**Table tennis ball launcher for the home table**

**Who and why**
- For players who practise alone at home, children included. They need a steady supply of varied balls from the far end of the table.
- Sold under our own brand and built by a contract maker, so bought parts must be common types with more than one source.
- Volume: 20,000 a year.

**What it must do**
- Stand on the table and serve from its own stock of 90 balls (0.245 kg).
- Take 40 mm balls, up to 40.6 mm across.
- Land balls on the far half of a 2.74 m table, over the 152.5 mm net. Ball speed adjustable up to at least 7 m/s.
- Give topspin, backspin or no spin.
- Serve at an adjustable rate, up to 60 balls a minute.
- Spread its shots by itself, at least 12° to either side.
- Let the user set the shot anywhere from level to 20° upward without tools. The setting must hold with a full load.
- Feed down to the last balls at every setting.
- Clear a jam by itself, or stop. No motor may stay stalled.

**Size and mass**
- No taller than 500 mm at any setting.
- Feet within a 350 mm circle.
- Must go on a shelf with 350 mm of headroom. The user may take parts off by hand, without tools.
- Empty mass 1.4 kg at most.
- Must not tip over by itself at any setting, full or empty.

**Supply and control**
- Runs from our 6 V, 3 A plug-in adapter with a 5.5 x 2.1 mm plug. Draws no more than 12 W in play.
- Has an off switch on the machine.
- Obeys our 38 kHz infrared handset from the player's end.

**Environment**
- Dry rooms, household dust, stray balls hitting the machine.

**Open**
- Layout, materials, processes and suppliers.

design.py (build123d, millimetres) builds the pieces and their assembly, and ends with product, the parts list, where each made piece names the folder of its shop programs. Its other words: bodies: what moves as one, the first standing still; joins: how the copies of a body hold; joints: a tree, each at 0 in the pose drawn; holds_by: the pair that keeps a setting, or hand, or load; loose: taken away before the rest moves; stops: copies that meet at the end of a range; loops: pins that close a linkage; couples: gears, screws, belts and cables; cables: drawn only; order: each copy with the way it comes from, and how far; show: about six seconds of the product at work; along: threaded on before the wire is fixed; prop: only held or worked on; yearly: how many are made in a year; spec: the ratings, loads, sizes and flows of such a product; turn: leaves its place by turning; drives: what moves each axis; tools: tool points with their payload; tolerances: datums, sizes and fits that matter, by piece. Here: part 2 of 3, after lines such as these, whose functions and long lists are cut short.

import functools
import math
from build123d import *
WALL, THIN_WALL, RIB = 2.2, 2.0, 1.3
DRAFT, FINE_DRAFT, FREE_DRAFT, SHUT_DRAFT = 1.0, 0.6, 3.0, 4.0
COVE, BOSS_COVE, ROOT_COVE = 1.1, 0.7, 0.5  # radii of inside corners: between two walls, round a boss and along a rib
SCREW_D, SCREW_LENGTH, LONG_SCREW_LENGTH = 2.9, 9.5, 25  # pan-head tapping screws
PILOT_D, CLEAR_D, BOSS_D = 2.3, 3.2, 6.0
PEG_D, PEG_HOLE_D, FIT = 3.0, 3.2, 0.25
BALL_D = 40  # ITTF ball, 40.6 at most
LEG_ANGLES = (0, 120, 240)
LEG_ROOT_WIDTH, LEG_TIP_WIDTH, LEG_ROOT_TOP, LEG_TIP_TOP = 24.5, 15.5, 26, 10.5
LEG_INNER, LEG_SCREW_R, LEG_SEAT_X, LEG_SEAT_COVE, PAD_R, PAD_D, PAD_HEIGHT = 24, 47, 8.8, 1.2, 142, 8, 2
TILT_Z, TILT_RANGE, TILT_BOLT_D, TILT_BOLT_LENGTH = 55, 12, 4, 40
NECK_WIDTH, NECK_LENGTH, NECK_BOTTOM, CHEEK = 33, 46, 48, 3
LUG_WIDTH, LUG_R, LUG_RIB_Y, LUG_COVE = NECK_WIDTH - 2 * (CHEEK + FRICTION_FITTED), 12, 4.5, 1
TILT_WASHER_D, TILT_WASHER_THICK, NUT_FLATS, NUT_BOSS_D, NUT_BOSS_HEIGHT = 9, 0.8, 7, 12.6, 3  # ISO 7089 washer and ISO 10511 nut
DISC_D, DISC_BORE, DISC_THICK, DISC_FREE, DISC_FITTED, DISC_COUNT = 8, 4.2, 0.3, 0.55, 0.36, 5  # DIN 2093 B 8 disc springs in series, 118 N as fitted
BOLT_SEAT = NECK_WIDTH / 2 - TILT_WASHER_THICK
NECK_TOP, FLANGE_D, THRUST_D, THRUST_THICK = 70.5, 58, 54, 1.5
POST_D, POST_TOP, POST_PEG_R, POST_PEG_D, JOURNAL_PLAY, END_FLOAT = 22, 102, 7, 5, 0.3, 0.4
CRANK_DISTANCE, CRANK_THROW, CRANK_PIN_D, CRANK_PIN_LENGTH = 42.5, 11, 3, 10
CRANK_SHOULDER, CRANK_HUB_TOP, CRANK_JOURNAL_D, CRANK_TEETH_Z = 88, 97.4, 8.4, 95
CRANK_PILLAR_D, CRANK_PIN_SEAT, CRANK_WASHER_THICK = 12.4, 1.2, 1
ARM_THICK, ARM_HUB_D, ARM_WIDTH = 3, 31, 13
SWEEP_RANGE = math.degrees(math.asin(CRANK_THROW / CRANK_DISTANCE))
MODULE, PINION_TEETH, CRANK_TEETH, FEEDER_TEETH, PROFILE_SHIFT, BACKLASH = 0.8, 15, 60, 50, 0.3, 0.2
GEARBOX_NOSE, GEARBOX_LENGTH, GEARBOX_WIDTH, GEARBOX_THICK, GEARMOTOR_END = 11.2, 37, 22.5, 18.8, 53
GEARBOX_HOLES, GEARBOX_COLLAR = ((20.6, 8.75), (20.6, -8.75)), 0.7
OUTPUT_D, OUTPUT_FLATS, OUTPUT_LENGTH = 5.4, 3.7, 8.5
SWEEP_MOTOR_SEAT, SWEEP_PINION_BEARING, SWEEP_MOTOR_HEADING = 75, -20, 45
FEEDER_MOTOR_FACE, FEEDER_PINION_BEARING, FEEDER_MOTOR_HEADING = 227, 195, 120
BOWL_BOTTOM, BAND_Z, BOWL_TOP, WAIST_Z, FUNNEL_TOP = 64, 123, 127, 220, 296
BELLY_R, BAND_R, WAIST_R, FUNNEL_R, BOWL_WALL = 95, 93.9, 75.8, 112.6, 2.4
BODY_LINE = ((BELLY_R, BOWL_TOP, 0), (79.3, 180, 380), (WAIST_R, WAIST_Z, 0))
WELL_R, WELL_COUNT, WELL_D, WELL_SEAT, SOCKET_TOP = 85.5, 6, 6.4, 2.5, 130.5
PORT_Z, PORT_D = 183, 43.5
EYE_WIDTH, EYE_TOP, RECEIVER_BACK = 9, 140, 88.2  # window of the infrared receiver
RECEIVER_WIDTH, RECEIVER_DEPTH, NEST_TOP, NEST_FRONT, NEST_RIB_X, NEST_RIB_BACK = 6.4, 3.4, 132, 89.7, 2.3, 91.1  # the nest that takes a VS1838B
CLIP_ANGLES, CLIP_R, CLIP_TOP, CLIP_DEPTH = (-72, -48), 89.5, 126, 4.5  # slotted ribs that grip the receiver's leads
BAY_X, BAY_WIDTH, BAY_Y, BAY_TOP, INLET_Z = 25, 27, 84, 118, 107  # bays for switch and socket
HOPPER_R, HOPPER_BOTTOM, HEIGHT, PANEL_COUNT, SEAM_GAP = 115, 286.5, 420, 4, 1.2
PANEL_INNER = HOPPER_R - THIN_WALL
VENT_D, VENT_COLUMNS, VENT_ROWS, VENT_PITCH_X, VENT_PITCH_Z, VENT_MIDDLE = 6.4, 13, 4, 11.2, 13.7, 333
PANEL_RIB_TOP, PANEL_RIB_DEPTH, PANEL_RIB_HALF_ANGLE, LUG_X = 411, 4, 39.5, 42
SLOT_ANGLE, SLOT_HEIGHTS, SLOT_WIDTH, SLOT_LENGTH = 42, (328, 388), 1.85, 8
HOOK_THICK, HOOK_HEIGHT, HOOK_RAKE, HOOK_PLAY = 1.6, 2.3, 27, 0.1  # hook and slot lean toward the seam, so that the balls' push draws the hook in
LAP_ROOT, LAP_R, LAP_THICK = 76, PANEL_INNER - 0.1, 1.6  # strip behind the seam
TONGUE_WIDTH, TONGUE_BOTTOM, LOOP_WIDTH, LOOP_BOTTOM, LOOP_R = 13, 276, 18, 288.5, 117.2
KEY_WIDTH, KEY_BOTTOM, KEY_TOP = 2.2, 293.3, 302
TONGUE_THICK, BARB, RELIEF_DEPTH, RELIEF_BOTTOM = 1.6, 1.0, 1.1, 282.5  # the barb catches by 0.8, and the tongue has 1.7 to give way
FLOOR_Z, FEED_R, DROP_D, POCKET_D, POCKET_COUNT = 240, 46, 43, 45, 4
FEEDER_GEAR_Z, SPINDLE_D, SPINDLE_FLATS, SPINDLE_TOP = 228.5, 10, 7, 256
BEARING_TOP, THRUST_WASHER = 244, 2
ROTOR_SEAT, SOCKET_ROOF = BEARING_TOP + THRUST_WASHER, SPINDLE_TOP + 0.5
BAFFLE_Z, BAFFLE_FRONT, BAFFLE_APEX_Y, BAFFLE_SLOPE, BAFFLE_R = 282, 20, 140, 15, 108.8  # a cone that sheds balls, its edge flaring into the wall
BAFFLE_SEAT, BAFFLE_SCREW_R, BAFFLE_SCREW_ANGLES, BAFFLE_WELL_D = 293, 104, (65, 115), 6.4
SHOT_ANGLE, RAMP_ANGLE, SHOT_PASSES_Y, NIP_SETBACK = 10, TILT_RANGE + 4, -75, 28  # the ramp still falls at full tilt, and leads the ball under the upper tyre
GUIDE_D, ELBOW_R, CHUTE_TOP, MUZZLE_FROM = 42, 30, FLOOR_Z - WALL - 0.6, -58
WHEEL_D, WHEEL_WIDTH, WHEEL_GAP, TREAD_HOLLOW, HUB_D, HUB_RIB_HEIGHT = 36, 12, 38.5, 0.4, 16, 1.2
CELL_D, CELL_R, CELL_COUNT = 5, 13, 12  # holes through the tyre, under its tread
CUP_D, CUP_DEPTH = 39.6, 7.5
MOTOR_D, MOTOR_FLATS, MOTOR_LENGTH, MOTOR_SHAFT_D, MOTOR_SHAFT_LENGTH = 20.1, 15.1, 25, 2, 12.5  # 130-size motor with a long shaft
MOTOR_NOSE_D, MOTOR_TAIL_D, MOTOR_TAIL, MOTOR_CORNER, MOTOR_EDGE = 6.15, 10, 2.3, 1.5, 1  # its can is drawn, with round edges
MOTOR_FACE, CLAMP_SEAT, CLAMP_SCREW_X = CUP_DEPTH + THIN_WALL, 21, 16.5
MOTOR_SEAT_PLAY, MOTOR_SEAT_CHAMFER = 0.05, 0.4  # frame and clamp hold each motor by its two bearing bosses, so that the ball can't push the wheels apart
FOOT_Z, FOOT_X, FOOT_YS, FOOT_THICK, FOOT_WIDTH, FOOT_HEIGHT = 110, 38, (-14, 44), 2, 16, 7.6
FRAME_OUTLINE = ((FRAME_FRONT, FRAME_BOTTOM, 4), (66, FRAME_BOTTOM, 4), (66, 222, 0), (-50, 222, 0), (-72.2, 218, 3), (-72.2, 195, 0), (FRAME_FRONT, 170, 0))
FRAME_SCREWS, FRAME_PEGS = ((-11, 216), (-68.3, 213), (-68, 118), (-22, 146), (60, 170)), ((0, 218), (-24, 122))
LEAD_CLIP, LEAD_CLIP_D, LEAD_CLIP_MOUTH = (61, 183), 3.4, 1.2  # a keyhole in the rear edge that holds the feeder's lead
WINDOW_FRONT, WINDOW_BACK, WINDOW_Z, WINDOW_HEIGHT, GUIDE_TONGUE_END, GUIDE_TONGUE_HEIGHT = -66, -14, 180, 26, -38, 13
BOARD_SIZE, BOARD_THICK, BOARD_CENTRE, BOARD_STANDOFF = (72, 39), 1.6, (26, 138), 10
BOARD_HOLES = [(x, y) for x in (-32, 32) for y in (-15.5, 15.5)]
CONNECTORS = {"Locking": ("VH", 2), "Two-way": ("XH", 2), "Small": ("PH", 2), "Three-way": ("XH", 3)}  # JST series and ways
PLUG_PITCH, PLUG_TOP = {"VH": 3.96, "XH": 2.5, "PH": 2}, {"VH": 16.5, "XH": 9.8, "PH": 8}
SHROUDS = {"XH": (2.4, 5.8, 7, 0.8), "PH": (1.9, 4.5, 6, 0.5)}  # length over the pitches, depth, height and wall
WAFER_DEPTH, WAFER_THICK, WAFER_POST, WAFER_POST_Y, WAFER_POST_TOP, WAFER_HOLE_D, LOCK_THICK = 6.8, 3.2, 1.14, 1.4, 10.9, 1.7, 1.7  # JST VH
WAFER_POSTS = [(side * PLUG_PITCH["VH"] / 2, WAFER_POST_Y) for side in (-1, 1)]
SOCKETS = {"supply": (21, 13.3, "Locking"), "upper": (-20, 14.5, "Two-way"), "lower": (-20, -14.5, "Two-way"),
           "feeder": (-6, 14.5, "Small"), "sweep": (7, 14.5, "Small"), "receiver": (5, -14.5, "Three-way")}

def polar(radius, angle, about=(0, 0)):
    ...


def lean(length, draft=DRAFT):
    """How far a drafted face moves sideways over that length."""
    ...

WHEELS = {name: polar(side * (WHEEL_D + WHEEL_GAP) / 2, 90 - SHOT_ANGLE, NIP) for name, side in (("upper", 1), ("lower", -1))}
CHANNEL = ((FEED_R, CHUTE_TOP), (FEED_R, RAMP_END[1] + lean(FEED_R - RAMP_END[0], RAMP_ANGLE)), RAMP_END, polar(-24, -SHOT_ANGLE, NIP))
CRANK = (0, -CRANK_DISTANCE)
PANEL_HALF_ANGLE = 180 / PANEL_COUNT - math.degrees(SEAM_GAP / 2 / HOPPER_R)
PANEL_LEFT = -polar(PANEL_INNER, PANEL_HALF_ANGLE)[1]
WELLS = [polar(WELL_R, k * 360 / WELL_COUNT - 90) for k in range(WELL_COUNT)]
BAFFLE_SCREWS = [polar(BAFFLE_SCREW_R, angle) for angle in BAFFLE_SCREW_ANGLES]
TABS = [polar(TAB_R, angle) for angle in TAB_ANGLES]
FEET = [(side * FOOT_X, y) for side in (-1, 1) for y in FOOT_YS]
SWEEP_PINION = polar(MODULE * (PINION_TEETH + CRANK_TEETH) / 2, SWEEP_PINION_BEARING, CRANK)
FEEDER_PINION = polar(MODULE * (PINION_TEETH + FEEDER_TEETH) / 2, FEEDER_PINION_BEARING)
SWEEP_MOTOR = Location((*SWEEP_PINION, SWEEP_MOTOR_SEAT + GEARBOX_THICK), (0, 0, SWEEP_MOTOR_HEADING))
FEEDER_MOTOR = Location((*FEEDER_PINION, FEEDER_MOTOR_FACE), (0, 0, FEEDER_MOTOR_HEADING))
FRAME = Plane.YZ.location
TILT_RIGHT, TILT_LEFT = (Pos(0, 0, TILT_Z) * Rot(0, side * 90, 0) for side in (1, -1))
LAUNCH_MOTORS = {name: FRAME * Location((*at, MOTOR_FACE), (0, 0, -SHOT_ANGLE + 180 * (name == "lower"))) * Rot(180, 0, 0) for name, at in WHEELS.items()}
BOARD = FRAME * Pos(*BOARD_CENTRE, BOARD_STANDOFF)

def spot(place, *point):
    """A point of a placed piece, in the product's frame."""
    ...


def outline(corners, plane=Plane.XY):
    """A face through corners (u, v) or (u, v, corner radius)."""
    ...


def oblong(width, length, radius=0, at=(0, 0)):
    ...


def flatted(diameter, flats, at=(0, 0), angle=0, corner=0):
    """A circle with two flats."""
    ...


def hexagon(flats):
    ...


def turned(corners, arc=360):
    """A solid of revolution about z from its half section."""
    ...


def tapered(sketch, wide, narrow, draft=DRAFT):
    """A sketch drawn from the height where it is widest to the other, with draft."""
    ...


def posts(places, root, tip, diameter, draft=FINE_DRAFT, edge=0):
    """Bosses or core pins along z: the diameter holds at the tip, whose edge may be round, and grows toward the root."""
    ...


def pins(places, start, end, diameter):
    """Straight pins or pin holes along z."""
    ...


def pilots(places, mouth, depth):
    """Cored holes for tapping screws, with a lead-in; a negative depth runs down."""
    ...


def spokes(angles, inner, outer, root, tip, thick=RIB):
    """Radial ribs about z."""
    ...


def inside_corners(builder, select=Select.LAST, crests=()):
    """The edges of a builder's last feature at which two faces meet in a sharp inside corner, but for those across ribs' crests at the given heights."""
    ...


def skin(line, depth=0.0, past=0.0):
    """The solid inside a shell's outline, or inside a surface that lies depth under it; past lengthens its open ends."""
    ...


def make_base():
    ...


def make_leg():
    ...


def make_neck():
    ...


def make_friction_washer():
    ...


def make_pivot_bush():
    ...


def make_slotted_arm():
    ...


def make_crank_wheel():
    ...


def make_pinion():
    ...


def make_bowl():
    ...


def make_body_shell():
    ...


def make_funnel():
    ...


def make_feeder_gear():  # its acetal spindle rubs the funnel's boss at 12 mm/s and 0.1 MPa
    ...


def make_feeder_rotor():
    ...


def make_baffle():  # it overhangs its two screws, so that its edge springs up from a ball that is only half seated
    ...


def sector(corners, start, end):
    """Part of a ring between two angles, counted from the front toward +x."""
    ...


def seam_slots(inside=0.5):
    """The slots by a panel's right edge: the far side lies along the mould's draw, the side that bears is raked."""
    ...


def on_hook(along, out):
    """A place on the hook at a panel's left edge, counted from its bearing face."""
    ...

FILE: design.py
def make_hopper_panel():  # its outer face has a fine etched grain; drawn smooth
    half, left, right = PANEL_HALF_ANGLE, PANEL_LEFT, polar(HOPPER_R, PANEL_HALF_ANGLE)[1] + 0.1
    notch, tongue = LOOP_WIDTH / 2 + 0.5, TONGUE_WIDTH / 2
    front_view = ((left, HOPPER_BOTTOM, 2.5), (-notch, HOPPER_BOTTOM, 1), (-notch, FUNNEL_TOP), (-tongue, FUNNEL_TOP), (-tongue, TONGUE_BOTTOM, 2), (tongue, TONGUE_BOTTOM, 2),
                  (tongue, FUNNEL_TOP), (notch, FUNNEL_TOP), (notch, HOPPER_BOTTOM, 1), (right, HOPPER_BOTTOM, 3), (right, HEIGHT, 4), (left, HEIGHT, 3))
    lap_bottom, rib_r = FUNNEL_TOP + 1, PANEL_INNER - PANEL_RIB_DEPTH
    with BuildPart() as lap:
        with BuildSketch(Plane.XY.offset(lap_bottom)):
            Circle(PANEL_INNER + 0.5)
            add(oblong(10, 20, at=(left + 5, left)), mode=Mode.INTERSECT)
            Circle(LAP_R)
            Circle(LAP_R - LAP_THICK, mode=Mode.SUBTRACT)
            add(outline((on_hook(-HOOK_THICK, -5), on_hook(-HOOK_THICK, 5), (-LAP_ROOT + 1.5, -HOPPER_R), (-LAP_ROOT - 1, -70))), mode=Mode.INTERSECT)
        extrude(amount=PANEL_RIB_TOP - lap_bottom)
    with BuildPart() as panel:
        add(sector(((PANEL_INNER, TONGUE_BOTTOM - 1), (HOPPER_R, TONGUE_BOTTOM - 1), (HOPPER_R, HEIGHT + 1), (PANEL_INNER, HEIGHT + 1)), -half - 3, half))
        with BuildSketch(Plane.XZ):
            add(outline(front_view))
            with Locations((0, VENT_MIDDLE)), GridLocations(VENT_PITCH_X, VENT_PITCH_Z, VENT_COLUMNS, VENT_ROWS):
                Circle(VENT_D / 2, mode=Mode.SUBTRACT)
        extrude(amount=HOPPER_R + 1, mode=Mode.INTERSECT)
        add(seam_slots(), mode=Mode.SUBTRACT)
        rib = ((rib_r, PANEL_RIB_TOP - 1.5), (PANEL_INNER + 0.5, PANEL_RIB_TOP - 1.7), (PANEL_INNER + 0.5, PANEL_RIB_TOP), (rib_r, PANEL_RIB_TOP - 0.2))
        add(sector(rib, -PANEL_RIB_HALF_ANGLE, PANEL_RIB_HALF_ANGLE))
        for x in (-LUG_X, LUG_X):
            wall_y = math.sqrt(PANEL_INNER**2 - x**2)
            add(tapered(oblong(4, 3, at=(x, PANEL_RIB_TOP + 4.5)), wall_y + 0.95, wall_y - 2.6, FREE_DRAFT).moved(Plane.XZ.location))
        # The strip behind the seam, with two hooks that pass through the next panel's slots
        add(lap.part)
        hook = outline([on_hook(along, out) for along, out in ((0, -0.5), (0, HOOK_HEIGHT), (-HOOK_THICK, HOOK_HEIGHT), (-HOOK_THICK, -0.5))])
        for z in SLOT_HEIGHTS:
            extrude(Pos(0, 0, z) * hook, SLOT_LENGTH / 2 - FIT, both=True)
        # The tongue's flat back, key and barb
        back = TONGUE_THICK - HOPPER_R
        extrude(outline(((back, TONGUE_BOTTOM - 1), (back, FUNNEL_TOP - 1), (back + 1, FUNNEL_TOP), (back + 1, TONGUE_BOTTOM - 1)), Plane.YZ), tongue + 1, both=True, mode=Mode.SUBTRACT)
        key = ((1 - HOPPER_R, KEY_BOTTOM), (-LOOP_R + 0.2, KEY_BOTTOM), (-LOOP_R + 0.2, KEY_TOP - 3), (-HOPPER_R - 0.6, KEY_TOP), (1 - HOPPER_R, KEY_TOP))
        extrude(outline(key, Plane.YZ), KEY_WIDTH / 2, both=True)
        barb = ((1 - HOPPER_R, LOOP_BOTTOM - 0.2), (-HOPPER_R - BARB, LOOP_BOTTOM - 0.2), (-HOPPER_R - BARB, LOOP_BOTTOM - 0.8), (0.3 - HOPPER_R, LOOP_BOTTOM - 5), (1 - HOPPER_R, LOOP_BOTTOM - 5))
        extrude(outline(barb, Plane.YZ), 4, both=True)
    return panel.part


# Launch unit: its halves are drawn with the parting plane as XY


def wheel_cup(side, centre, grow):
    """The room round one wheel, grown by a wall."""
    with BuildSketch() as plan:
        with Locations(polar(-side * 15, 90 - SHOT_ANGLE, centre)):
            SlotCenterToCenter(30, CUP_D + 2 * grow, rotation=90 - SHOT_ANGLE)
    with BuildPart() as cup:
        add(tapered(plan.sketch, 0, CUP_DEPTH + grow))
        fillet(cup.edges().group_by(Axis.Z)[-1], COVE + grow)
    return cup.part


@functools.cache
def ball_way(grow=0.0, past=0.0):
    """Chute, ramp, wheel cups and muzzle as one solid, grown by a wall; past lengthens the two mouths."""
    (top_y, top_z), *rest = CHANNEL
    with BuildPart() as way:
        with BuildLine() as path:
            FilletPolyline((top_y, top_z + past), *rest, radius=ELBOW_R)
        with BuildSketch(Plane((top_y, top_z + past, 0), x_dir=(0, 0, -1), z_dir=(0, -1, 0))):
            Circle(GUIDE_D / 2 + grow)
        sweep(path=path.line)
        r = PORT_D / 2 + grow
        muzzle = ((MUZZLE_FROM + 6 + grow, PORT_Z), (MUZZLE_FROM + 6 + grow, PORT_Z - r + 6), (MUZZLE_FROM + grow, PORT_Z - r, COVE + grow), (-BELLY_R - past, PORT_Z - r), (-BELLY_R - past, PORT_Z))
        revolve(outline(muzzle), Axis((0, PORT_Z, 0), (1, 0, 0)))
        split(bisect_by=Plane.XY)
        if grow == THIN_WALL:
            fillet(inside_corners(way, Select.ALL), COVE + THIN_WALL)
        add([wheel_cup(side, centre, grow) for side, centre in zip((1, -1), WHEELS.values())])
        if grow == THIN_WALL:
            fillet(inside_corners(way), COVE + 0.4)
    return way.part


def frame_foot(y):
    """A channel that stands out from the web and lies on one of the bowl's pillars."""
    reach, sole = FOOT_X + 5, FOOT_Z - lean(FOOT_X, FINE_DRAFT)
    floor, inner, outer = FOOT_Z + FOOT_THICK - lean(reach - FOOT_X, FINE_DRAFT), FOOT_WIDTH / 2 - THIN_WALL, FOOT_WIDTH / 2
    with BuildPart() as foot:
        add(tapered(outline(((y - outer, sole, COVE + THIN_WALL), (y + outer, sole, COVE + THIN_WALL), (y + outer, sole + FOOT_HEIGHT), (y - outer, sole + FOOT_HEIGHT))), 0, reach, FINE_DRAFT))
        add(tapered(oblong(2 * inner, 2 * FOOT_HEIGHT, COVE + 0.6, (y, floor + FOOT_HEIGHT)), reach, 0, FINE_DRAFT), mode=Mode.SUBTRACT)
        slot = Plane((y, FOOT_Z - 1, FOOT_X + 5 - CLEAR_D / 2), x_dir=(0, 0, 1), z_dir=(0, 1, 0))
        extrude(slot * oblong(10, CLEAR_D, CLEAR_D / 2 - 0.05), 4, mode=Mode.SUBTRACT)
    return foot.part


@functools.cache
def frame_half():
    """What both halves share: web, ball way and two feet; only the muzzle is seen."""
    inside_shell = skin(BODY_LINE, WALL + 1.8).rotate(Axis.X, -90)
    with BuildPart() as half:
        with Locations((-BELLY_R - 1, PORT_Z, 0)):
            Box(2 * (BELLY_R + 1 + MUZZLE_FROM - 8), 60, 60)
        add(inside_shell, mode=Mode.SUBTRACT)
    beyond_muzzle = half.part
    with BuildPart() as half:
        add(ball_way(THIN_WALL))
        with BuildSketch():
            add(outline(FRAME_OUTLINE))
            with Locations(LEAD_CLIP):
                Circle(LEAD_CLIP_D / 2, mode=Mode.SUBTRACT)
                Rectangle(10, LEAD_CLIP_MOUTH, align=(Align.MIN, Align.CENTER), mode=Mode.SUBTRACT)
        extrude(amount=THIN_WALL)
        fillet(inside_corners(half).filter_by_position(Axis.Z, THIN_WALL - 0.1, THIN_WALL + 0.1), COVE)
        add([frame_foot(y) for y in FOOT_YS])
        fillet(inside_corners(half), COVE)
        add(beyond_muzzle, mode=Mode.SUBTRACT)
        add(ball_way(0, 1), mode=Mode.SUBTRACT)
        mouth = turned(((0, -2.5), (GUIDE_D / 2 - 0.2, -2.5), (GUIDE_D / 2 + 0.9, 0), (0, 0)))
        add(mouth.moved(Plane((FEED_R, CHUTE_TOP, 0), x_dir=(0, 0, -1), z_dir=(0, 1, 0)).location), mode=Mode.SUBTRACT)
    return half.part


def make_right_frame():
    board_screws = [(BOARD_CENTRE[0] + x, BOARD_CENTRE[1] + y) for x, y in BOARD_HOLES]
    clamp_screws = [polar(side * CLAMP_SCREW_X, -SHOT_ANGLE, centre) for centre in WHEELS.values() for side in (-1, 1)]
    with BuildPart() as sockets:
        add(posts(clamp_screws, MOTOR_FACE - 1, CLAMP_SEAT, BOSS_D))
        for centre in WHEELS.values():
            add(tapered(flatted(MOTOR_D + 4, MOTOR_FLATS + 4, centre, -SHOT_ANGLE, MOTOR_CORNER + THIN_WALL), MOTOR_FACE - 1, CLAMP_SEAT - 0.5, FINE_DRAFT))
            add([rib.moved(Pos(*centre, 0)) for rib in spokes((-SHOT_ANGLE, 180 - SHOT_ANGLE), MOTOR_D / 2, CLAMP_SCREW_X, MOTOR_FACE - 1, CLAMP_SEAT - 2)])
        fillet(inside_corners(sockets, Select.ALL, [CLAMP_SEAT - 2]), ROOT_COVE + 0.1)
    with BuildPart() as frame:
        add(frame_half())
        add([sockets.part, *posts([*FRAME_SCREWS, *board_screws], THIN_WALL, BOARD_STANDOFF, BOSS_D)])
        fillet(inside_corners(frame).filter_by_position(Axis.Z, 0, MOTOR_FACE + 1), ROOT_COVE)
        add([tapered(flatted(MOTOR_D + 0.4, MOTOR_FLATS + 0.4, centre, -SHOT_ANGLE, MOTOR_CORNER), CLAMP_SEAT, MOTOR_FACE, FINE_DRAFT) for centre in WHEELS.values()], mode=Mode.SUBTRACT)
        fillet(inside_corners(frame), MOTOR_EDGE - 0.2)
        add(pins(WHEELS.values(), CUP_DEPTH, MOTOR_FACE, MOTOR_NOSE_D + MOTOR_SEAT_PLAY), mode=Mode.SUBTRACT)  # the motors' front bearings
        chamfer(frame.edges(Select.LAST).filter_by(GeomType.CIRCLE).group_by(Axis.Z)[-1], MOTOR_SEAT_CHAMFER)
        add(posts(FRAME_PEGS, 0, -THIN_WALL, PEG_D - 0.2, FREE_DRAFT))
        add(pilots(clamp_screws, CLAMP_SEAT, MOTOR_FACE - CLAMP_SEAT), mode=Mode.SUBTRACT)
        add(pilots(FRAME_SCREWS, 0, BOARD_STANDOFF) + pilots(board_screws, BOARD_STANDOFF, -BOARD_STANDOFF), mode=Mode.SUBTRACT)
    return frame.part


def side_window():
    """The window in the barrel's left wall, which leaves a guide tongue standing."""
    high, low, tongue = WINDOW_Z + WINDOW_HEIGHT / 2, WINDOW_Z - WINDOW_HEIGHT / 2, GUIDE_TONGUE_HEIGHT / 2
    return outline(((WINDOW_FRONT, low), (WINDOW_BACK, low), (WINDOW_BACK, high), (WINDOW_FRONT, high), (WINDOW_FRONT, WINDOW_Z + tongue),
                    (GUIDE_TONGUE_END, WINDOW_Z + tongue), (GUIDE_TONGUE_END, WINDOW_Z - tongue), (WINDOW_FRONT, WINDOW_Z - tongue)))


def make_left_frame():
    with BuildPart() as frame:
        add(frame_half())
        add(tapered(side_window(), PORT_D / 2 + 3, 11), mode=Mode.SUBTRACT)
        add(pins(FRAME_SCREWS, 0, THIN_WALL, CLEAR_D) + pins(FRAME_PEGS, 0, THIN_WALL, PEG_HOLE_D), mode=Mode.SUBTRACT)
        mirror(about=Plane.XY, mode=Mode.REPLACE)
    return frame.part


def make_motor_clamp():
    roof, inner, ear = MOTOR_FACE + MOTOR_LENGTH - CLAMP_SEAT, MOTOR_D / 2 + 0.3, CLAMP_SCREW_X + 4
    hat = ((inner, roof), (inner + 0.4, 0), (ear, 0), (ear, THIN_WALL), (inner + 2.3, THIN_WALL, 0.4), (inner + 1.9, roof + THIN_WALL, 1.5))
    with BuildPart() as clamp:
        extrude(outline((*hat, *((-x, *rest) for x, *rest in reversed(hat))), Plane.XZ), MOTOR_FLATS, both=True)
        add(tapered(oblong(2 * ear - 0.2, MOTOR_FLATS + 0.6, 3), 0, roof + 3), mode=Mode.INTERSECT)
        add(pins([(-CLAMP_SCREW_X, 0), (CLAMP_SCREW_X, 0)], 0, THIN_WALL, CLEAR_D), mode=Mode.SUBTRACT)
        add(pins([(0, 0)], roof, roof + THIN_WALL, MOTOR_TAIL_D + MOTOR_SEAT_PLAY), mode=Mode.SUBTRACT)  # the motor's rear bearing
        chamfer(clamp.edges(Select.LAST).filter_by(GeomType.CIRCLE).sort_by(Axis.Z)[0], MOTOR_SEAT_CHAMFER)
    return clamp.part


def make_wheel_hub():  # its bore grips 8.6 of the shaft, on both sides of the ball's load; a rib keys the tyre
    r, half, bore = HUB_D / 2, WHEEL_WIDTH / 2, (MOTOR_SHAFT_D - 0.05) / 2
    shaft_end = MOTOR_SHAFT_LENGTH - MOTOR_FACE  # the bore's floor centres the wheel on the ball's way
    boss = ((0, shaft_end), (bore, shaft_end), (bore, 0.4 - half), (bore + 0.4, -half), (3, -half), (3.15, -1, 0.5))
    rim = ((r - 1.8, 1, 0.5), (r - 1.6, half), (r - 0.1, half), (r, 0.9), (r + HUB_RIB_HEIGHT, 0.6))
    cap = ((2.7, 1, 0.5), (2.6, shaft_end + 1.6), (0, shaft_end + 1.6))
    with BuildPart() as hub:
        revolve(outline((*boss, *((u, -v, *rest) for u, v, *rest in rim), *reversed(rim), *cap), Plane.XZ), Axis.Z)
    return hub.part


def make_tyre():
    # Natural rubber of 35 Shore A, vulcanised on its hub. The tread bridges a ring of holes and gives 1 mm under 5 N:
    # balls of 40 to 40.6 are pinched with 3 to 6 N and drawn in by 0.4 to 0.9 N, which the two motors give from rest
    r, half = WHEEL_D / 2, WHEEL_WIDTH / 2
    with BuildPart() as tyre:
        with BuildSketch(Plane.XZ):
            with BuildLine():
                Polyline((r + TREAD_HOLLOW, half), (HUB_D / 2 - 1, half), (HUB_D / 2 - 1, -half), (r + TREAD_HOLLOW, -half))
                ThreePointArc((r + TREAD_HOLLOW, -half), (r, 0), (r + TREAD_HOLLOW, half))
            make_face()
        revolve(axis=Axis.Z)
        add(make_wheel_hub(), mode=Mode.SUBTRACT)
        with PolarLocations(CELL_R, CELL_COUNT):
            Hole(CELL_D / 2)
    return tyre.part


def make_control_board():
    with BuildPart() as board:
        with BuildSketch():
            RectangleRounded(*BOARD_SIZE, 2)
            with Locations(*BOARD_HOLES):
                Circle(CLEAR_D / 2, mode=Mode.SUBTRACT)
            with Locations(SOCKETS["supply"][:2]), Locations(*WAFER_POSTS):
                Circle(WAFER_HOLE_D / 2, mode=Mode.SUBTRACT)
        extrude(amount=BOARD_THICK)
    return board.part


# Bought parts

MOTOR_TAGS = [(x, MOTOR_FLATS / 2 + 2.5, 2 - MOTOR_LENGTH) for x in (-4, 4)]  # plus, minus
GEARMOTOR_TAGS = [(GEARMOTOR_END - 2, y, -GEARBOX_THICK / 2 + MOTOR_FLATS / 2 + 2.5) for y in (-4, 4)]
RECEIVER_LEGS = [(x, -2.1, -4) for x in (-2.5, 0, 2.5)]
SWITCH_TAGS, JACK_TAGS = [(x, 0, -17) for x in (-3.5, 3.5)], [(x, 0, -13) for x in (-2.5, 2.5)]
SWITCH_TAG, JACK_TAG, TERMINAL_TAIL = (0.8, 4.8, 6), (0.5, 2.8, 4), 7
SWITCH_TAILS, JACK_TAILS = ([(x, y, z - TERMINAL_TAIL) for x, y, z in tags] for tags in (SWITCH_TAGS, JACK_TAGS))


def make_launch_motor():
    with BuildPart() as motor:
        extrude(flatted(MOTOR_D, MOTOR_FLATS, corner=MOTOR_CORNER), -MOTOR_LENGTH)
        fillet(motor.edges().group_by(Axis.Z)[-1], MOTOR_EDGE)
        add(pins([(0, 0)], 0, 1.7, MOTOR_NOSE_D) + pins([(0, 0)], -MOTOR_LENGTH, -MOTOR_LENGTH - MOTOR_TAIL, MOTOR_TAIL_D))
        with Locations(*MOTOR_TAGS):
            Box(2, 3, 0.4, align=(Align.CENTER, Align.MAX, Align.CENTER))
        add(pins([(0, 0)], -MOTOR_LENGTH - MOTOR_TAIL, 2, MOTOR_SHAFT_D + 0.06), mode=Mode.SUBTRACT)
    return motor.part


def make_launch_motor_shaft():  # its end is knurled for the hub; drawn plain
    with BuildPart() as shaft:
        add(pins([(0, 0)], -MOTOR_LENGTH - MOTOR_TAIL, MOTOR_SHAFT_LENGTH, MOTOR_SHAFT_D))
        chamfer(shaft.edges().group_by(Axis.Z)[-1], 0.3)
    return shaft.part


def make_gearmotor():
    nose, back, half = -GEARBOX_NOSE, GEARBOX_LENGTH - GEARBOX_NOSE, GEARBOX_WIDTH / 2
    across = Plane.YZ.shift_origin((0, 0, -GEARBOX_THICK / 2))
    with BuildPart() as motor:
        extrude(outline(((nose, -half, 5), (back, -half), (back, half), (nose, half, 5))), -GEARBOX_THICK)
        extrude(across.offset(back) * flatted(GEARBOX_WIDTH - 0.1, 17.4), 11)
        extrude(across.offset(back) * flatted(MOTOR_D, MOTOR_FLATS), GEARMOTOR_END - back)
        add(pins([(0, 0)], GEARMOTOR_END, GEARMOTOR_END + MOTOR_TAIL, MOTOR_TAIL_D)[0].moved(across.location))
        with Locations((nose - 2, 0, -GEARBOX_THICK / 2)):
            Box(6, 5, 2.5)
        with Locations(*GEARMOTOR_TAGS):
            Box(0.4, 2, 3, align=(Align.CENTER, Align.CENTER, Align.MAX))
        add(pins([(0, 0)], 0, GEARBOX_COLLAR, 7.2) + pins([(11, 0)], 0, 2, 4))
        add(pins(GEARBOX_HOLES, -GEARBOX_THICK, 0, 3.1) + pins([(nose - 2.6, 0)], -GEARBOX_THICK, 0, 2.8), mode=Mode.SUBTRACT)
        add(pins([(0, 0)], -14, 1, OUTPUT_D + 0.1), mode=Mode.SUBTRACT)
    return motor.part


def make_gearmotor_shaft():
    with BuildPart() as shaft:
        add(pins([(0, 0)], -13.9, GEARBOX_COLLAR + 0.2, OUTPUT_D))
        extrude(flatted(OUTPUT_D, OUTPUT_FLATS), OUTPUT_LENGTH)
        chamfer(shaft.edges().group_by(Axis.Z)[-1], 0.4)
    return shaft.part


def make_capacitor():
    """A ceramic disc whose two leads lie against a motor's tags."""
    with BuildPart() as capacitor:
        with Locations((0, -0.6, 1.1)):
            Cylinder(1.8, 1.8)
        with Locations((0, -0.6, 0.45)):
            Box(9.5, 0.5, 0.5)
    return capacitor.part


def make_socket(series, ways):
    more, depth, height, wall = SHROUDS[series]
    length = PLUG_PITCH[series] * ways + more
    with BuildPart() as socket:
        extrude(oblong(length, depth), height)
        extrude(Pos(0, 0, 2) * oblong(length - 2 * wall, depth - 2 * wall), height, mode=Mode.SUBTRACT)
        extrude(Pos(0, 0, 3) * oblong(1.4, 2, at=(0, -depth / 2)), height, mode=Mode.SUBTRACT)
    return socket.part


def make_plug(series, ways):
    more, depth, _, wall = SHROUDS[series]
    length, inner, top = PLUG_PITCH[series] * ways + more, depth - 2 * wall + 0.02, PLUG_TOP[series]
    with BuildPart() as plug:
        extrude(Pos(0, 0, 2) * oblong(length - 2 * wall + 0.02, inner), top - 2)
        extrude(Pos(0, 0, top) * oblong(length - 0.1, inner), -1)
        extrude(Pos(0, 0, 3.2) * oblong(1.1, 2 * wall, at=(0, -inner / 2)), top - 4.8)
    return plug.part


def wafer_posts(side):
    return [Pos(0, 0, WAFER_THICK) * oblong(side, side, at=at) for at in WAFER_POSTS]


def make_locking_socket():
    with BuildPart() as socket:
        extrude(oblong(2 * PLUG_PITCH["VH"], WAFER_DEPTH), WAFER_THICK)
        extrude(oblong(5.5, LOCK_THICK, at=(0, (WAFER_DEPTH + LOCK_THICK) / 2)), WAFER_POST_TOP - 1.5)
        for post in wafer_posts(WAFER_POST):
            extrude(post, WAFER_POST_TOP - WAFER_THICK)
    return socket.part


def make_locking_plug():  # its latch lies over the socket's wall; drawn without its hook
    back, top = WAFER_DEPTH / 2, PLUG_TOP["VH"]
    over = back + LOCK_THICK + 0.1
    latch = ((back - 1, WAFER_POST_TOP), (over, WAFER_POST_TOP), (over, 5), (over + 1.2, 5), (over + 1.2, top), (over, top), (over, WAFER_POST_TOP + 1.2), (back - 1, WAFER_POST_TOP + 1.2))
    with BuildPart() as plug:
        extrude(Pos(0, 0, WAFER_THICK) * oblong(2 * PLUG_PITCH["VH"], WAFER_DEPTH - 0.2), top - WAFER_THICK)
        extrude(outline(latch, Plane.YZ), 2, both=True)
        for post in wafer_posts(WAFER_POST - 0.02):
            extrude(post, WAFER_POST_TOP - WAFER_THICK + 1, mode=Mode.SUBTRACT)
    return plug.part


def make_receiver():
    lens = (0, -2.3, 4.2)
    with BuildPart() as cross:  # the shield's two straps over the lens
        with Locations(*(Location(lens, (0, angle, 0)) for angle in (-45, 45))):
            Cylinder(2.25, 0.6)
    with BuildPart() as receiver:
        extrude(oblong(RECEIVER_WIDTH, RECEIVER_DEPTH, 0.3, (0, -RECEIVER_DEPTH / 2)), 7.4)
        with Locations(lens):
            Sphere(2.05)
        add(cross.part)
        with Locations(*RECEIVER_LEGS):
            Box(0.5, 0.4, 4, align=(Align.CENTER, Align.CENTER, Align.MIN))
    return receiver.part


def make_switch():
    with BuildPart() as switch:
        extrude(oblong(19, 12.7), -11)
        extrude(oblong(21, 15, 1), 2)
        extrude(outline(((-8.3, 2), (8.3, 2), (8.3, 5.1), (0, 3.1), (-8.3, 3.1)), Plane.XZ), 5, both=True)
        with Locations(*SWITCH_TAGS):
            Box(*SWITCH_TAG, align=(Align.CENTER, Align.CENTER, Align.MIN))
        barb = ((9, -BOWL_WALL - 0.1), (10.2, -BOWL_WALL - 0.1), (9.5, -8), (9, -8))
        for side in (-1, 1):
            extrude(outline([(side * x, z) for x, z in barb], Plane.XZ), 2.5, both=True)
    return switch.part


def make_jack():
    with BuildPart() as jack:
        add(turned(((0, -9), (3.25, -9), (3.25, -8), (4, -8), (4, 0), (5, 0), (5, 2), (2.85, 2), (2.85, -7), (1, -7), (1, 1), (0, 1))))
        with Locations(*JACK_TAGS):
            Box(*JACK_TAG, align=(Align.CENTER, Align.CENTER, Align.MIN))
    return jack.part


def make_terminal(thick, width, length):
    """A push-on receptacle for a flat tag, with its crimp barrel."""
    with BuildPart() as terminal:
        extrude(Pos(0, 0, -2) * oblong(thick + 1.2, width + 1, 0.5), length + 1.5)
        add(pins([(0, 0)], -TERMINAL_TAIL, -2, 2.4))
        extrude(oblong(thick - 0.02, width), length, mode=Mode.SUBTRACT)
    return terminal.part


def make_nut(thread, flats, height, collar=0.0):
    with BuildPart() as nut:
        extrude(hexagon(flats), height)
        if collar:
            add(posts([(0, 0)], height, height + collar, flats - 1.4, 15))
        add(pins([(0, 0)], 0, height + collar, thread), mode=Mode.SUBTRACT)
    return nut.part


def make_screw(diameter, length, head_d, head_height, point):
    """A pan-head screw with a cross recess."""
    r = diameter / 2
    tip = 0.3 if point > 1 else r - point
    with BuildPart() as screw:
        add(turned(((0, -length), (tip, -length), (r, point - length), (r, 0), (head_d / 2, 0), (head_d / 2, head_height, 0.45 * head_height), (0, head_height))))
        for size in ((0.55 * head_d, 0.7), (0.7, 0.55 * head_d)):
            extrude(Pos(0, 0, head_height) * oblong(*size), -0.55 * head_height, mode=Mode.SUBTRACT)
    return screw.part


def make_washer(bore, outside, thick):
    with BuildPart() as washer:
        Cylinder(outside / 2, thick, align=(Align.CENTER, Align.CENTER, Align.MIN))
        Hole(bore / 2)
    return washer.part


def make_disc_spring():  # drawn as fitted; it stands DISC_FREE high when free
    cone = DISC_FITTED - DISC_THICK
    with BuildPart() as spring:
        add(turned(((DISC_D / 2, 0), (DISC_D / 2, DISC_THICK), (DISC_BORE / 2, DISC_FITTED), (DISC_BORE / 2, cone))))
    return spring.part


def make_crank_pin():  # three raised grooves on its lower half bite into the wheel; drawn plain
    with BuildPart() as pin:
        add(pins([(0, 0)], 0, CRANK_PIN_LENGTH, CRANK_PIN_D))
        chamfer(pin.edges().filter_by(GeomType.CIRCLE), 0.3)
    return pin.part


def make_foot_pad():
    with BuildPart() as pad:
        add(turned(((0, 0), (PAD_D / 2, 0), (PAD_D / 2 - 0.65, -PAD_HEIGHT), (0, -PAD_HEIGHT))))
    return pad.part


def make_ball():  # a thin shell, drawn solid
    with BuildPart() as ball:
        Sphere(BALL_D / 2)
    return ball.part


def meshed(centre, bearing, teeth, face):
    """The place of a gearmotor's shaft, turned so that its pinion meshes with the wheel."""
    return Location((*centre, face), (0, 0, bearing + 180 + 180 / PINION_TEETH + bearing * teeth / PINION_TEETH))


SWEEP_OUTPUT = meshed(SWEEP_PINION, SWEEP_PINION_BEARING, CRANK_TEETH, SWEEP_MOTOR_SEAT + GEARBOX_THICK)
FEEDER_OUTPUT = meshed(FEEDER_PINION, FEEDER_PINION_BEARING, FEEDER_TEETH, FEEDER_MOTOR_FACE)
SWITCH, JACK = (Location((x, BAY_Y, INLET_Z), (-90 - DRAFT, 0, 0)) for x in (BAY_X, -BAY_X))
RECEIVER = Pos(0, -RECEIVER_BACK, SOCKET_TOP)
PLUGS = {name: BOARD * Pos(x, y, BOARD_THICK) for name, (x, y, _) in SOCKETS.items()}
PLUG_PLACES = {kind: [PLUGS[name] for name in SOCKETS if SOCKETS[name][2] == kind] for kind in CONNECTORS}
UPWARD = Rot(180, 0, 0)
PORT_BALL = (0, -79, PORT_Z - (PORT_D - BALL_D) / 2)

WHITE_BALLS = (
    (-73.5, -6, 290.1), (0.3, -36.8, 290.1), (33.3, 5, 290.1), (-35, 5.5, 290.1), (-60.6, 33, 304), (-1.2, 17.8, 307.8), (19, 52.1, 312.8),
    (-21.7, -56.5, 318.4), (18.9, 91, 322.8), (40.5, -83.6, 323.2), (-54.7, -0.5, 325.1), (-92.9, 1, 358), (30.5, -87.8, 361.8), (29.7, 45.8, 365),
    (77.3, 48.9, 375.4), (92.9, 0.4, 377.7), (-64.9, 60.9, 399), (17.9, 81.4, 401.9), (57.1, 68.2, 406.9), (-60.3, -46.6, 412.3), (23.8, 13.6, 413.5))
ORANGE_BALLS = (
    (22.2, -70.4, 290.1), (-39.8, -34.4, 290.1), (40.3, -34.5, 290.1), (79.1, -24.8, 293.7), (87.5, 14.4, 296.1), (-50.1, -74.5, 296.5), (-12.7, -89, 296.5),
    (-77.8, -45.4, 296.6), (66.9, -62, 302.1), (54.6, 35.4, 305.3), (-22.3, 51.7, 312.5), (-56.9, 71.9, 313.1), (55.3, 74.6, 314), (-18.4, -16.5, 319.2),
    (-92, 13.4, 319.8), (58.8, -2.4, 320.1), (21.6, -17.4, 321.2), (-21.2, 90.5, 322.5), (-66.5, -62.5, 331.1), (-88.4, -28.8, 331.6), (88.6, -28.2, 332.5),
    (2.8, -92.9, 333.3), (78.9, 49.2, 334.2), (15.1, -54.7, 334.4), (28.7, 19.8, 334.5), (-79.6, 48, 336), (92.2, 11.5, 337.5), (-35.7, -85.8, 341.9),
    (67.8, -61.1, 342.2), (-41.8, 37.8, 344.7), (-2, 61, 345.8), (-11, 12.1, 346.3), (-47.1, -32.1, 348.7), (48, -27.1, 349.9), (-55.1, 74.7, 353.1),
    (55.2, 74.7, 354.1), (-16.3, -55.4, 359.4), (58.7, 10.4, 359.4), (19.6, 90.9, 362.9), (-53.6, 5.2, 364.8), (-20.4, 90.7, 365.6), (20.2, -3.2, 366.3),
    (-63.7, -65.4, 371), (84.7, -38.3, 371.1), (-8, -92.6, 371.9), (19.9, -44.2, 372.8), (-20.3, -15.2, 374.1), (-85.3, 36.9, 374.1), (-72.4, -27.1, 379.4),
    (60.2, -68.6, 380.9), (-3.5, 50.9, 387), (54.9, -17.9, 388.6), (-88.7, 4.7, 397.7), (-37.9, -80.5, 397.8), (60.2, 20.7, 398.1), (10.7, -71.6, 400.7),
    (-31.7, 83.1, 403.4), (-32.1, 31.5, 407.4), (-21.5, -28.3, 412))

if __name__ == "__main__":
    leg, pad, panel, friction = make_leg(), make_foot_pad(), make_hopper_panel(), make_friction_washer()
    gearmotor, output, pinion, capacitor = make_gearmotor(), make_gearmotor_shaft(), make_pinion(), make_capacitor()
    motor, shaft, clamp, hub, tyre = make_launch_motor(), make_launch_motor_shaft(), make_motor_clamp(), make_wheel_hub(), make_tyre()
    screw, long_screw = (make_screw(SCREW_D, length, 5.5, 2.4, 2.3) for length in (SCREW_LENGTH, LONG_SCREW_LENGTH))
    socket, plug, ball = make_socket(*CONNECTORS["Two-way"]), make_plug(*CONNECTORS["Two-way"]), make_ball()
    small_socket, small_plug = make_socket(*CONNECTORS["Small"]), make_plug(*CONNECTORS["Small"])
    switch_terminal, jack_terminal = make_terminal(*SWITCH_TAG), make_terminal(*JACK_TAG)
    legs = [Rot(0, 0, angle) for angle in LEG_ANGLES]
    disc, discs = make_disc_spring(), [Pos(0, 0, NECK_WIDTH / 2 + (k + k % 2) * DISC_FITTED) * Rot(180 * (k % 2), 0, 0) for k in range(DISC_COUNT)]
    clamps = [place * Pos(0, 0, MOTOR_FACE - CLAMP_SEAT) * UPWARD for place in LAUNCH_MOTORS.values()]
    wheels = [place * Pos(0, 0, MOTOR_FACE) for place in LAUNCH_MOTORS.values()]
    assembly = Compound(children=[
        make_base(),  # Base-1
        *[place * leg for place in legs],  # Leg
        *[place * Pos(0, -PAD_R, PAD_HEIGHT) * pad for place in legs],  # Foot pad
        *[place * Pos(0, -LEG_SCREW_R, LEG_ROOT_TOP - THIN_WALL) * UPWARD * screw for place in legs],  # Leg screw
        *[side * Pos(0, 0, LUG_WIDTH / 2 - 0.04) * friction for side in (TILT_RIGHT, TILT_LEFT)],  # Friction washer
        make_neck(),  # Neck-1
        TILT_RIGHT * Pos(0, 0, BOLT_SEAT) * make_washer(4.3, TILT_WASHER_D, TILT_WASHER_THICK),  # Tilt washer-1
        *[TILT_RIGHT * place * disc for place in discs],  # Disc spring
        TILT_RIGHT * Pos(0, 0, NECK_WIDTH / 2 + DISC_COUNT * DISC_FITTED) * make_screw(TILT_BOLT_D, TILT_BOLT_LENGTH, 8, 3.1, 0.48),  # Tilt screw-1
        TILT_LEFT * Pos(0, 0, BOLT_SEAT) * make_nut(TILT_BOLT_D, NUT_FLATS, 3.2, 1.8),  # Tilt nut-1
        Pos(0, 0, POST_TOP) * make_slotted_arm(),  # Slotted arm-1
        Pos(0, 0, POST_TOP + ARM_THICK - 0.1) * screw,  # Arm screw-1
        Pos(0, 0, NECK_TOP) * make_pivot_bush(),  # Pivot bush-1
        make_bowl(),  # Bowl-1
        *[place * gearmotor for place in (SWEEP_MOTOR, FEEDER_MOTOR)],  # Gearmotor
        *[place * output for place in (SWEEP_OUTPUT, FEEDER_OUTPUT)],  # Gearmotor shaft
        *[place * Pos(0, 0, GEARBOX_COLLAR + 0.2) * pinion for place in (SWEEP_OUTPUT, FEEDER_OUTPUT)],  # Pinion
        *[SWEEP_MOTOR * Pos(x, y, 0) * long_screw for x, y in GEARBOX_HOLES],  # Gearmotor screw
        *[FEEDER_MOTOR * Pos(x, y, -GEARBOX_THICK) * UPWARD * long_screw for x, y in GEARBOX_HOLES],  # Gearmotor screw
        Pos(*CRANK, CRANK_TEETH_Z) * make_crank_wheel(),  # Crank wheel-1
        Pos(0, -CRANK_DISTANCE - CRANK_THROW, CRANK_TEETH_Z + CRANK_PIN_SEAT) * make_crank_pin(),  # Crank pin-1
        Pos(*CRANK, CRANK_HUB_TOP + 0.4) * make_washer(4.3, 12, CRANK_WASHER_THICK),  # Crank washer-1
        Pos(*CRANK, CRANK_HUB_TOP + 0.4 + CRANK_WASHER_THICK) * screw,  # Crank screw-1
        SWITCH * make_switch(),  # Rocker switch-1
        JACK * make_jack(),  # Supply socket-1
        JACK * Pos(0, 0, -BOWL_WALL) * UPWARD * make_nut(8, 13, 4),  # Socket nut-1
        *[SWITCH * Pos(*tag) * switch_terminal for tag in SWITCH_TAGS],  # Switch terminal
        *[JACK * Pos(*tag) * jack_terminal for tag in JACK_TAGS],  # Socket terminal
        RECEIVER * make_receiver(),  # Infrared receiver-1
        FRAME * make_right_frame(),  # Right frame-1
        FRAME * make_left_frame(),  # Left frame-1
        *[FRAME * Pos(y, z, -THIN_WALL) * UPWARD * screw for y, z in FRAME_SCREWS],  # Frame screw
        *[Pos(x, y, FOOT_Z + FOOT_THICK) * screw for x, y in FEET],  # Foot screw
        *[place * motor for place in LAUNCH_MOTORS.values()],  # Launch motor
        *[place * shaft for place in LAUNCH_MOTORS.values()],  # Launch motor shaft
        *[place * clamp for place in clamps],  # Motor clamp
        *[place * Pos(x, 0, THIN_WALL) * screw for place in clamps for x in (-CLAMP_SCREW_X, CLAMP_SCREW_X)],  # Clamp screw
        *[place * hub for place in wheels],  # Wheel hub
        *[place * tyre for place in wheels],  # Tyre
        *[place * Pos(0, *MOTOR_TAGS[0][1:]) * capacitor for place in LAUNCH_MOTORS.values()],  # Motor capacitor
        *[place * Pos(GEARMOTOR_TAGS[0][0], 0, GEARMOTOR_TAGS[0][2]) * Plane.YZ.location * capacitor for place in (SWEEP_MOTOR, FEEDER_MOTOR)],  # Motor capacitor
        BOARD * make_control_board(),  # Control board-1
        *[BOARD * Pos(x, y, BOARD_THICK) * screw for x, y in BOARD_HOLES],  # Board screw
        PLUGS["supply"] * make_locking_socket(),  # Locking socket-1
        PLUGS["supply"] * make_locking_plug(),  # Locking plug-1
        *[place * socket for place in PLUG_PLACES["Two-way"]],  # Two-way socket
        *[place * plug for place in PLUG_PLACES["Two-way"]],  # Two-way plug
        *[place * small_socket for place in PLUG_PLACES["Small"]],  # Small socket
        *[place * small_plug for place in PLUG_PLACES["Small"]],  # Small plug
        PLUGS["receiver"] * make_socket(*CONNECTORS["Three-way"]),  # Three-way socket-1
        PLUGS["receiver"] * make_plug(*CONNECTORS["Three-way"]),  # Three-way plug-1
        make_body_shell(),  # Body shell-1
        *[Pos(x, y, BOWL_TOP - WELL_SEAT) * UPWARD * screw for x, y in WELLS],  # Bowl screw
        make_funnel(),  # Funnel-1
        *[Pos(x, y, WAIST_Z - WALL) * UPWARD * screw for x, y in TABS],  # Funnel screw
        Pos(0, 0, FEEDER_GEAR_Z) * make_feeder_gear(),  # Feeder gear-1
        Pos(0, 0, BEARING_TOP) * make_washer(10.5, 20, THRUST_WASHER),  # Thrust washer-1
        make_feeder_rotor(),  # Feeder rotor-1
        Pos(0, 0, SOCKET_ROOF + THIN_WALL) * screw,  # Rotor screw-1
        Pos(0, 0, BAFFLE_Z) * make_baffle(),  # Baffle-1
        *[Pos(x, y, BAFFLE_SEAT + THIN_WALL) * screw for x, y in BAFFLE_SCREWS],  # Baffle screw
        *[Rot(0, 0, k * 360 / PANEL_COUNT) * panel for k in range(PANEL_COUNT)],  # Hopper panel
        *[Pos(*at) * ball for at in (PORT_BALL, *WHITE_BALLS)],  # White ball
        *[Pos(*at) * ball for at in ORANGE_BALLS],  # Orange ball
    ])

BLACK, RED, GREY, NATURAL = "#232426 plastic", "#d2283c plastic", "light grey plastic", "white plastic"
ACETAL, TAPPING = "acetal (POM)", f"TAPPING {SCREW_D}x{SCREW_LENGTH}"
LAUNCH_MOTOR = "130 brushed DC motor 6 V 3 W, 2.3 mN m, knurled shaft"
GEARMOTOR = "TT DC gear motor 6 V 1.5 W, 1:120, 75 rpm, 0.08 N m, single shaft"
CRANK_RATIO, FEEDER_RATIO = CRANK_TEETH / PINION_TEETH, FEEDER_TEETH / PINION_TEETH
ACROSS, UP, DOWN, LEFT = [1, 0, 0], [0, 0, 1], [0, 0, -1], [-1, 0, 0]
MADE = {"Base": ("ABS", BLACK), "Leg": ("ABS", BLACK), "Friction washer": ("rubber", "black rubber"), "Neck": ("ABS", RED), "Pivot bush": (ACETAL, NATURAL),
        "Slotted arm": (ACETAL, NATURAL), "Crank wheel": (ACETAL, NATURAL), "Pinion": ("PA6", NATURAL), "Bowl": ("ABS", RED), "Right frame": ("ABS", GREY),
        "Left frame": ("ABS", GREY), "Motor clamp": ("ABS", GREY), "Wheel hub": ("PA6", NATURAL), "Tyre": ("rubber NR", "black rubber"),
        "Control board": ("FR4", "green plastic"), "Body shell": ("ABS", BLACK), "Funnel": ("ABS", BLACK), "Feeder gear": (ACETAL, NATURAL),
        "Feeder rotor": ("PP", BLACK), "Baffle": ("PP", BLACK), "Hopper panel": ("ABS", RED)}


def copies(name, count, first=1):
    return [f"{name}-{k}" for k in range(first, first + count)]


def put(names, way=UP, travel=30):
    return {"put": [names] if isinstance(names, str) else names, "from": list(way), "travel": travel}


def lead(colour, diameter, *points):
    """A wire in the turning body, through its points."""
    ways = [(Vector(points[min(k + 1, len(points) - 1)]) - Vector(points[max(k - 1, 0)])).normalized() for k in range(len(points))]
    return {"d": diameter, "finish": f"{colour} plastic", "through": [["body", list(point), list(way)] for point, way in zip(points, ways)]}


def from_plug(name, pin):
    """Where a wire leaves its plug, and a point straight out from it."""
    series, ways = CONNECTORS[SOCKETS[name][2]]
    along = (pin - (ways - 1) / 2) * PLUG_PITCH[series]
    return [spot(PLUGS[name], along, 0, PLUG_TOP[series] + out) for out in (0, 12)]


def harness(name, diameter, colours, route, place, tags, out):
    """Wires side by side from a plug, along a route, to the tags of a placed part, which they meet from the direction out."""
    wires = []
    for pin, (colour, tag) in enumerate(zip(colours, tags)):
        shift = (pin - (len(tags) - 1) / 2) * (diameter + 0.2)
        between = [tuple(Vector(point) + Vector(beside) * shift) for point, beside in route]
        wires.append(lead(colour, diameter, *from_plug(name, pin), *between, spot(place, *(Vector(tag) + Vector(out))), spot(place, *tag)))
    return wires


def poured(name, at):
    """A ball's way into the hopper, clear of the rib inside its rim."""
    x, y, z = at
    under_rib = PANEL_RIB_TOP - BALL_D / 2 + 1
    if math.hypot(x, y) + BALL_D / 2 < PANEL_INNER - PANEL_RIB_DEPTH or z > under_rib:
        return put(name, UP, HEIGHT + BALL_D - z)
    return {"put": [name], "path": [[0, 0, under_rib - z], [-0.06 * x, -0.06 * y, 10], [0, 0, 60]]}


PAIR, X, Y, Z = ("red", "black"), (1, 0, 0), (0, 1, 0), (0, 0, 1)
# The receiver's leads lie on the rib behind a screw well and in two clips, which keep them off the crank.
ALONG_WALL = ((50, 22, 124), *((*polar(r, angle), 124) for r, angle in ((72, -4), (89, -19), (91.5, -30))),
              *((*polar(CLIP_R, angle), CLIP_TOP - CLIP_DEPTH / 2) for angle in reversed(CLIP_ANGLES)), (15, -89, 121), (7, -90.4, 119.5))
# The feeder's lead is 330 long, 230 of it beyond its clip: the funnel lifts 180 before it is taut.
SERVICE_LOOP = (((40, 36, 165), Z), ((24, 57, 179), Z), ((6, *LEAD_CLIP), Z), ((-6, *LEAD_CLIP), Z), ((-38, 50, 172), Z), ((-58, 38, 146), Y), ((-56, 48, 126), Y), ((-41, 60, 130), Y),
                ((-30, 62, 165), Y), ((-28, 54, 204), Y), ((-31, 49, 225), Y))
BOARD_SOCKETS, BOARD_PLUGS = ([name for kind, places in PLUG_PLACES.items() for name in copies(f"{kind} {half}", len(places))] for half in ("socket", "plug"))
FEEDER_PLUG = "Small plug-1"
HEAP = dict(sorted(zip([*copies("White ball", len(WHITE_BALLS), 2), *copies("Orange ball", len(ORANGE_BALLS))], WHITE_BALLS + ORANGE_BALLS), key=lambda ball: ball[1][2]))
SHOT = [0, *polar(-1, -SHOT_ANGLE)]
HOOK_PIVOT = polar(PANEL_INNER * (math.cos(math.radians(HOOK_RAKE)) - math.sin(math.radians(HOOK_RAKE))), SLOT_ANGLE + HOOK_RAKE + 90, polar(PANEL_INNER, SLOT_ANGLE + 180))

product = {
    "name": "Table tennis ball launcher robot",
    "yearly": 20000,
    "pieces": {
        **{name: {"folder": name.lower().replace(" ", "_"), "material": material, "finish": finish} for name, (material, finish) in MADE.items()},
        **{f"{name} screw": {"bought": TAPPING} for name in ("Leg", "Arm", "Crank", "Frame", "Foot", "Clamp", "Board", "Bowl", "Funnel", "Rotor", "Baffle")},
        "Gearmotor screw": {"bought": f"TAPPING {SCREW_D}x{LONG_SCREW_LENGTH}"},
        "Tilt screw": {"bought": f"ISO7045 M{TILT_BOLT_D}x{TILT_BOLT_LENGTH}"},
        "Tilt nut": {"bought": f"ISO10511 M{TILT_BOLT_D}"},
        "Tilt washer": {"bought": f"ISO7089 M{TILT_BOLT_D}"},
        "Disc spring": {"bought": f"disc spring DIN 2093 B {DISC_D} x {DISC_BORE} x {DISC_THICK}, {DISC_FREE} high, 118 N", "material": "spring steel", "finish": "zinc steel", "grams": 0.09},
        "Crank washer": {"bought": "wide washer DIN 9021 4.3 x 12 x 1", "material": "steel", "finish": "zinc steel", "grams": 0.8},
        "Crank pin": {"bought": f"half-length grooved pin ISO 8745 {CRANK_PIN_D} x {CRANK_PIN_LENGTH}", "material": "steel", "finish": "steel", "grams": 0.55},
        "Thrust washer": {"bought": "NYLON M10"},
        "Foot pad": {"bought": f"FOOT {PAD_D}x{PAD_HEIGHT}"},
        "Rocker switch": {"bought": "SWITCH rocker"},
        "Supply socket": {"bought": "JACK 5.5x2.1"},
        "Socket nut": {"bought": "ISO4035 M8x1"},
        "Switch terminal": {"bought": "push-on crimp receptacle DIN 46247 4.8 x 0.8", "material": "brass", "finish": "brass", "grams": 0.5},
        "Socket terminal": {"bought": "push-on crimp receptacle DIN 46247 2.8 x 0.5", "material": "brass", "finish": "brass", "grams": 0.25},
        "Launch motor": {"bought": LAUNCH_MOTOR, "material": "steel", "finish": "zinc steel", "grams": 16.2},
        "Launch motor shaft": {"bought": LAUNCH_MOTOR, "material": "steel", "finish": "steel", "grams": 0.8},
        "Gearmotor": {"bought": GEARMOTOR, "material": "ABS", "finish": "yellow plastic", "grams": 29},
        "Gearmotor shaft": {"bought": GEARMOTOR, "material": ACETAL, "finish": NATURAL, "grams": 1},
        "Motor capacitor": {"bought": "ceramic suppression capacitor 100 nF 50 V", "material": "ceramic", "finish": "orange plastic", "grams": 0.1},
        "Infrared receiver": {"bought": "VS1838B infrared receiver 38 kHz 3.3 V, in its shield", "material": "steel", "finish": "chrome", "grams": 0.4},
        "Locking socket": {"bought": "JST B2P-VH header 10 A", "material": "PA6", "finish": NATURAL, "grams": 0.6},
        "Small socket": {"bought": "JST B2B-PH-K-S header 2 A", "material": "PA6", "finish": NATURAL, "grams": 0.15},
        "Two-way socket": {"bought": "JST B2B-XH-A header 3 A", "material": "PA6", "finish": NATURAL, "grams": 0.3},
        "Three-way socket": {"bought": "JST B3B-XH-A header 3 A", "material": "PA6", "finish": NATURAL, "grams": 0.4},
        "Locking plug": {"bought": "JST VHR-2N latching plug 10 A", "material": "PA6", "finish": NATURAL, "grams": 0.7},
        "Small plug": {"bought": "JST PHR-2 keyed plug 2 A", "material": "PA6", "finish": NATURAL, "grams": 0.1},
        "Two-way plug": {"bought": "JST XHP-2 keyed plug 3 A", "material": "PA6", "finish": NATURAL, "grams": 0.2},
        "Three-way plug": {"bought": "JST XHP-3 keyed plug 3 A", "material": "PA6", "finish": NATURAL, "grams": 0.3},
        "White ball": {"bought": "table tennis ball 40 mm", "material": "ABS", "finish": "white plastic", "grams": 2.7, "prop": True},
        "Orange ball": {"bought": "table tennis ball 40 mm, orange", "material": "ABS", "finish": "#ffb83c plastic", "grams": 2.7, "prop": True},
    },
    "bodies": {
        "base": ["Base-1", *copies("Leg", 3), *copies("Foot pad", 3), *copies("Leg screw", 3), *copies("Friction washer", 2)],
        "neck": ["Neck-1", "Tilt screw-1", "Tilt washer-1", *copies("Disc spring", DISC_COUNT), "Tilt nut-1", "Slotted arm-1", "Arm screw-1"],
        "body": ["Bowl-1", "Pivot bush-1", *copies("Gearmotor", 2), *copies("Gearmotor screw", 4), "Crank washer-1", "Crank screw-1", "Rocker switch-1", "Supply socket-1",
                 "Socket nut-1", *copies("Switch terminal", 2), *copies("Socket terminal", 2), "Infrared receiver-1", "Right frame-1", "Left frame-1",
                 *copies("Frame screw", len(FRAME_SCREWS)), *copies("Foot screw", 4),
                 *copies("Launch motor", 2), *copies("Motor clamp", 2), *copies("Clamp screw", 4), *copies("Motor capacitor", 4), "Control board-1", *copies("Board screw", 4),
                 *BOARD_SOCKETS, *BOARD_PLUGS, "Body shell-1", *copies("Bowl screw", WELL_COUNT), "Funnel-1",
                 *copies("Funnel screw", 4), "Thrust washer-1", "Baffle-1", *copies("Baffle screw", 2), *copies("Hopper panel", PANEL_COUNT), *HEAP],
        "crank": ["Crank wheel-1", "Crank pin-1"],
        "sweep pinion": ["Gearmotor shaft-1", "Pinion-1"],
        "feeder pinion": ["Gearmotor shaft-2", "Pinion-2"],
        "feeder": ["Feeder gear-1", "Feeder rotor-1", "Rotor screw-1"],
        "upper wheel": ["Launch motor shaft-1", "Wheel hub-1", "Tyre-1"],
        "lower wheel": ["Launch motor shaft-2", "Wheel hub-2", "Tyre-2"],
        "served ball": ["White ball-1"],
    },
    "joins": [
        *[[f"Foot pad-{k}", f"Leg-{k}", "glue"] for k in (1, 2, 3)],
        *[[washer, "Base-1", "glue"] for washer in copies("Friction washer", 2)],  # drawn free; the disc springs squeeze them through the fork's cheeks
        ["Crank pin-1", "Crank wheel-1", "press"],
        *[[f"{outer}-{k}", f"{inner}-{k}", "press"] for k in (1, 2) for outer, inner in (("Pinion", "Gearmotor shaft"), ("Wheel hub", "Launch motor shaft"))],
        *[[f"Tyre-{k}", f"Wheel hub-{k}", "overmould"] for k in (1, 2)],
        *[[f"Switch terminal-{k}", "Rocker switch-1", "press"] for k in (1, 2)],
        *[[f"Socket terminal-{k}", "Supply socket-1", "press"] for k in (1, 2)],
        ["Rocker switch-1", "Bowl-1", "snap"],
        ["Infrared receiver-1", "Bowl-1", "glue"],
        *[[capacitor, motor, "solder"] for capacitor, motor in zip(copies("Motor capacitor", 4), copies("Launch motor", 2) + copies("Gearmotor", 2))],
        *[[socket, "Control board-1", "solder"] for socket in BOARD_SOCKETS],
        *[[plug, socket, "press"] for plug, socket in zip(BOARD_PLUGS, BOARD_SOCKETS)],  # held by their contacts and a friction lock
        *[[panel, "Funnel-1", "snap"] for panel in copies("Hopper panel", PANEL_COUNT)],
    ],
    "joints": [
        {"name": "tilt", "type": "hinge", "on": "base", "moves": "neck", "at": [0, 0, TILT_Z], "axis": LEFT, "range": [-TILT_RANGE, TILT_RANGE], "holds_by": ["Friction washer-1", "Neck-1"]},
        {"name": "sweep", "type": "hinge", "on": "neck", "moves": "body", "at": [0, 0, NECK_TOP], "axis": UP, "range": [-round(SWEEP_RANGE), round(SWEEP_RANGE)]},
        {"name": "crank", "type": "hinge", "on": "body", "moves": "crank", "at": [*CRANK, CRANK_TEETH_Z], "axis": UP},
        {"name": "sweep pinion", "type": "hinge", "on": "body", "moves": "sweep pinion", "at": spot(SWEEP_MOTOR, 0, 0, 0), "axis": UP},
        {"name": "feeder", "type": "hinge", "on": "body", "moves": "feeder", "at": [0, 0, FLOOR_Z], "axis": UP},
        {"name": "feeder pinion", "type": "hinge", "on": "body", "moves": "feeder pinion", "at": spot(FEEDER_MOTOR, 0, 0, 0), "axis": UP},
        {"name": "upper wheel", "type": "hinge", "on": "body", "moves": "upper wheel", "at": [0, *WHEELS["upper"]], "axis": LEFT},
        {"name": "lower wheel", "type": "hinge", "on": "body", "moves": "lower wheel", "at": [0, *WHEELS["lower"]], "axis": ACROSS},
        {"name": "shot", "type": "slide", "on": "body", "moves": "served ball", "at": list(PORT_BALL), "axis": SHOT, "range": [0, 200], "loose": True},
    ],
    "stops": [{"joint": "tilt", "at": side * TILT_RANGE, "between": ["Neck-1", "Base-1"]} for side in (-1, 1)],
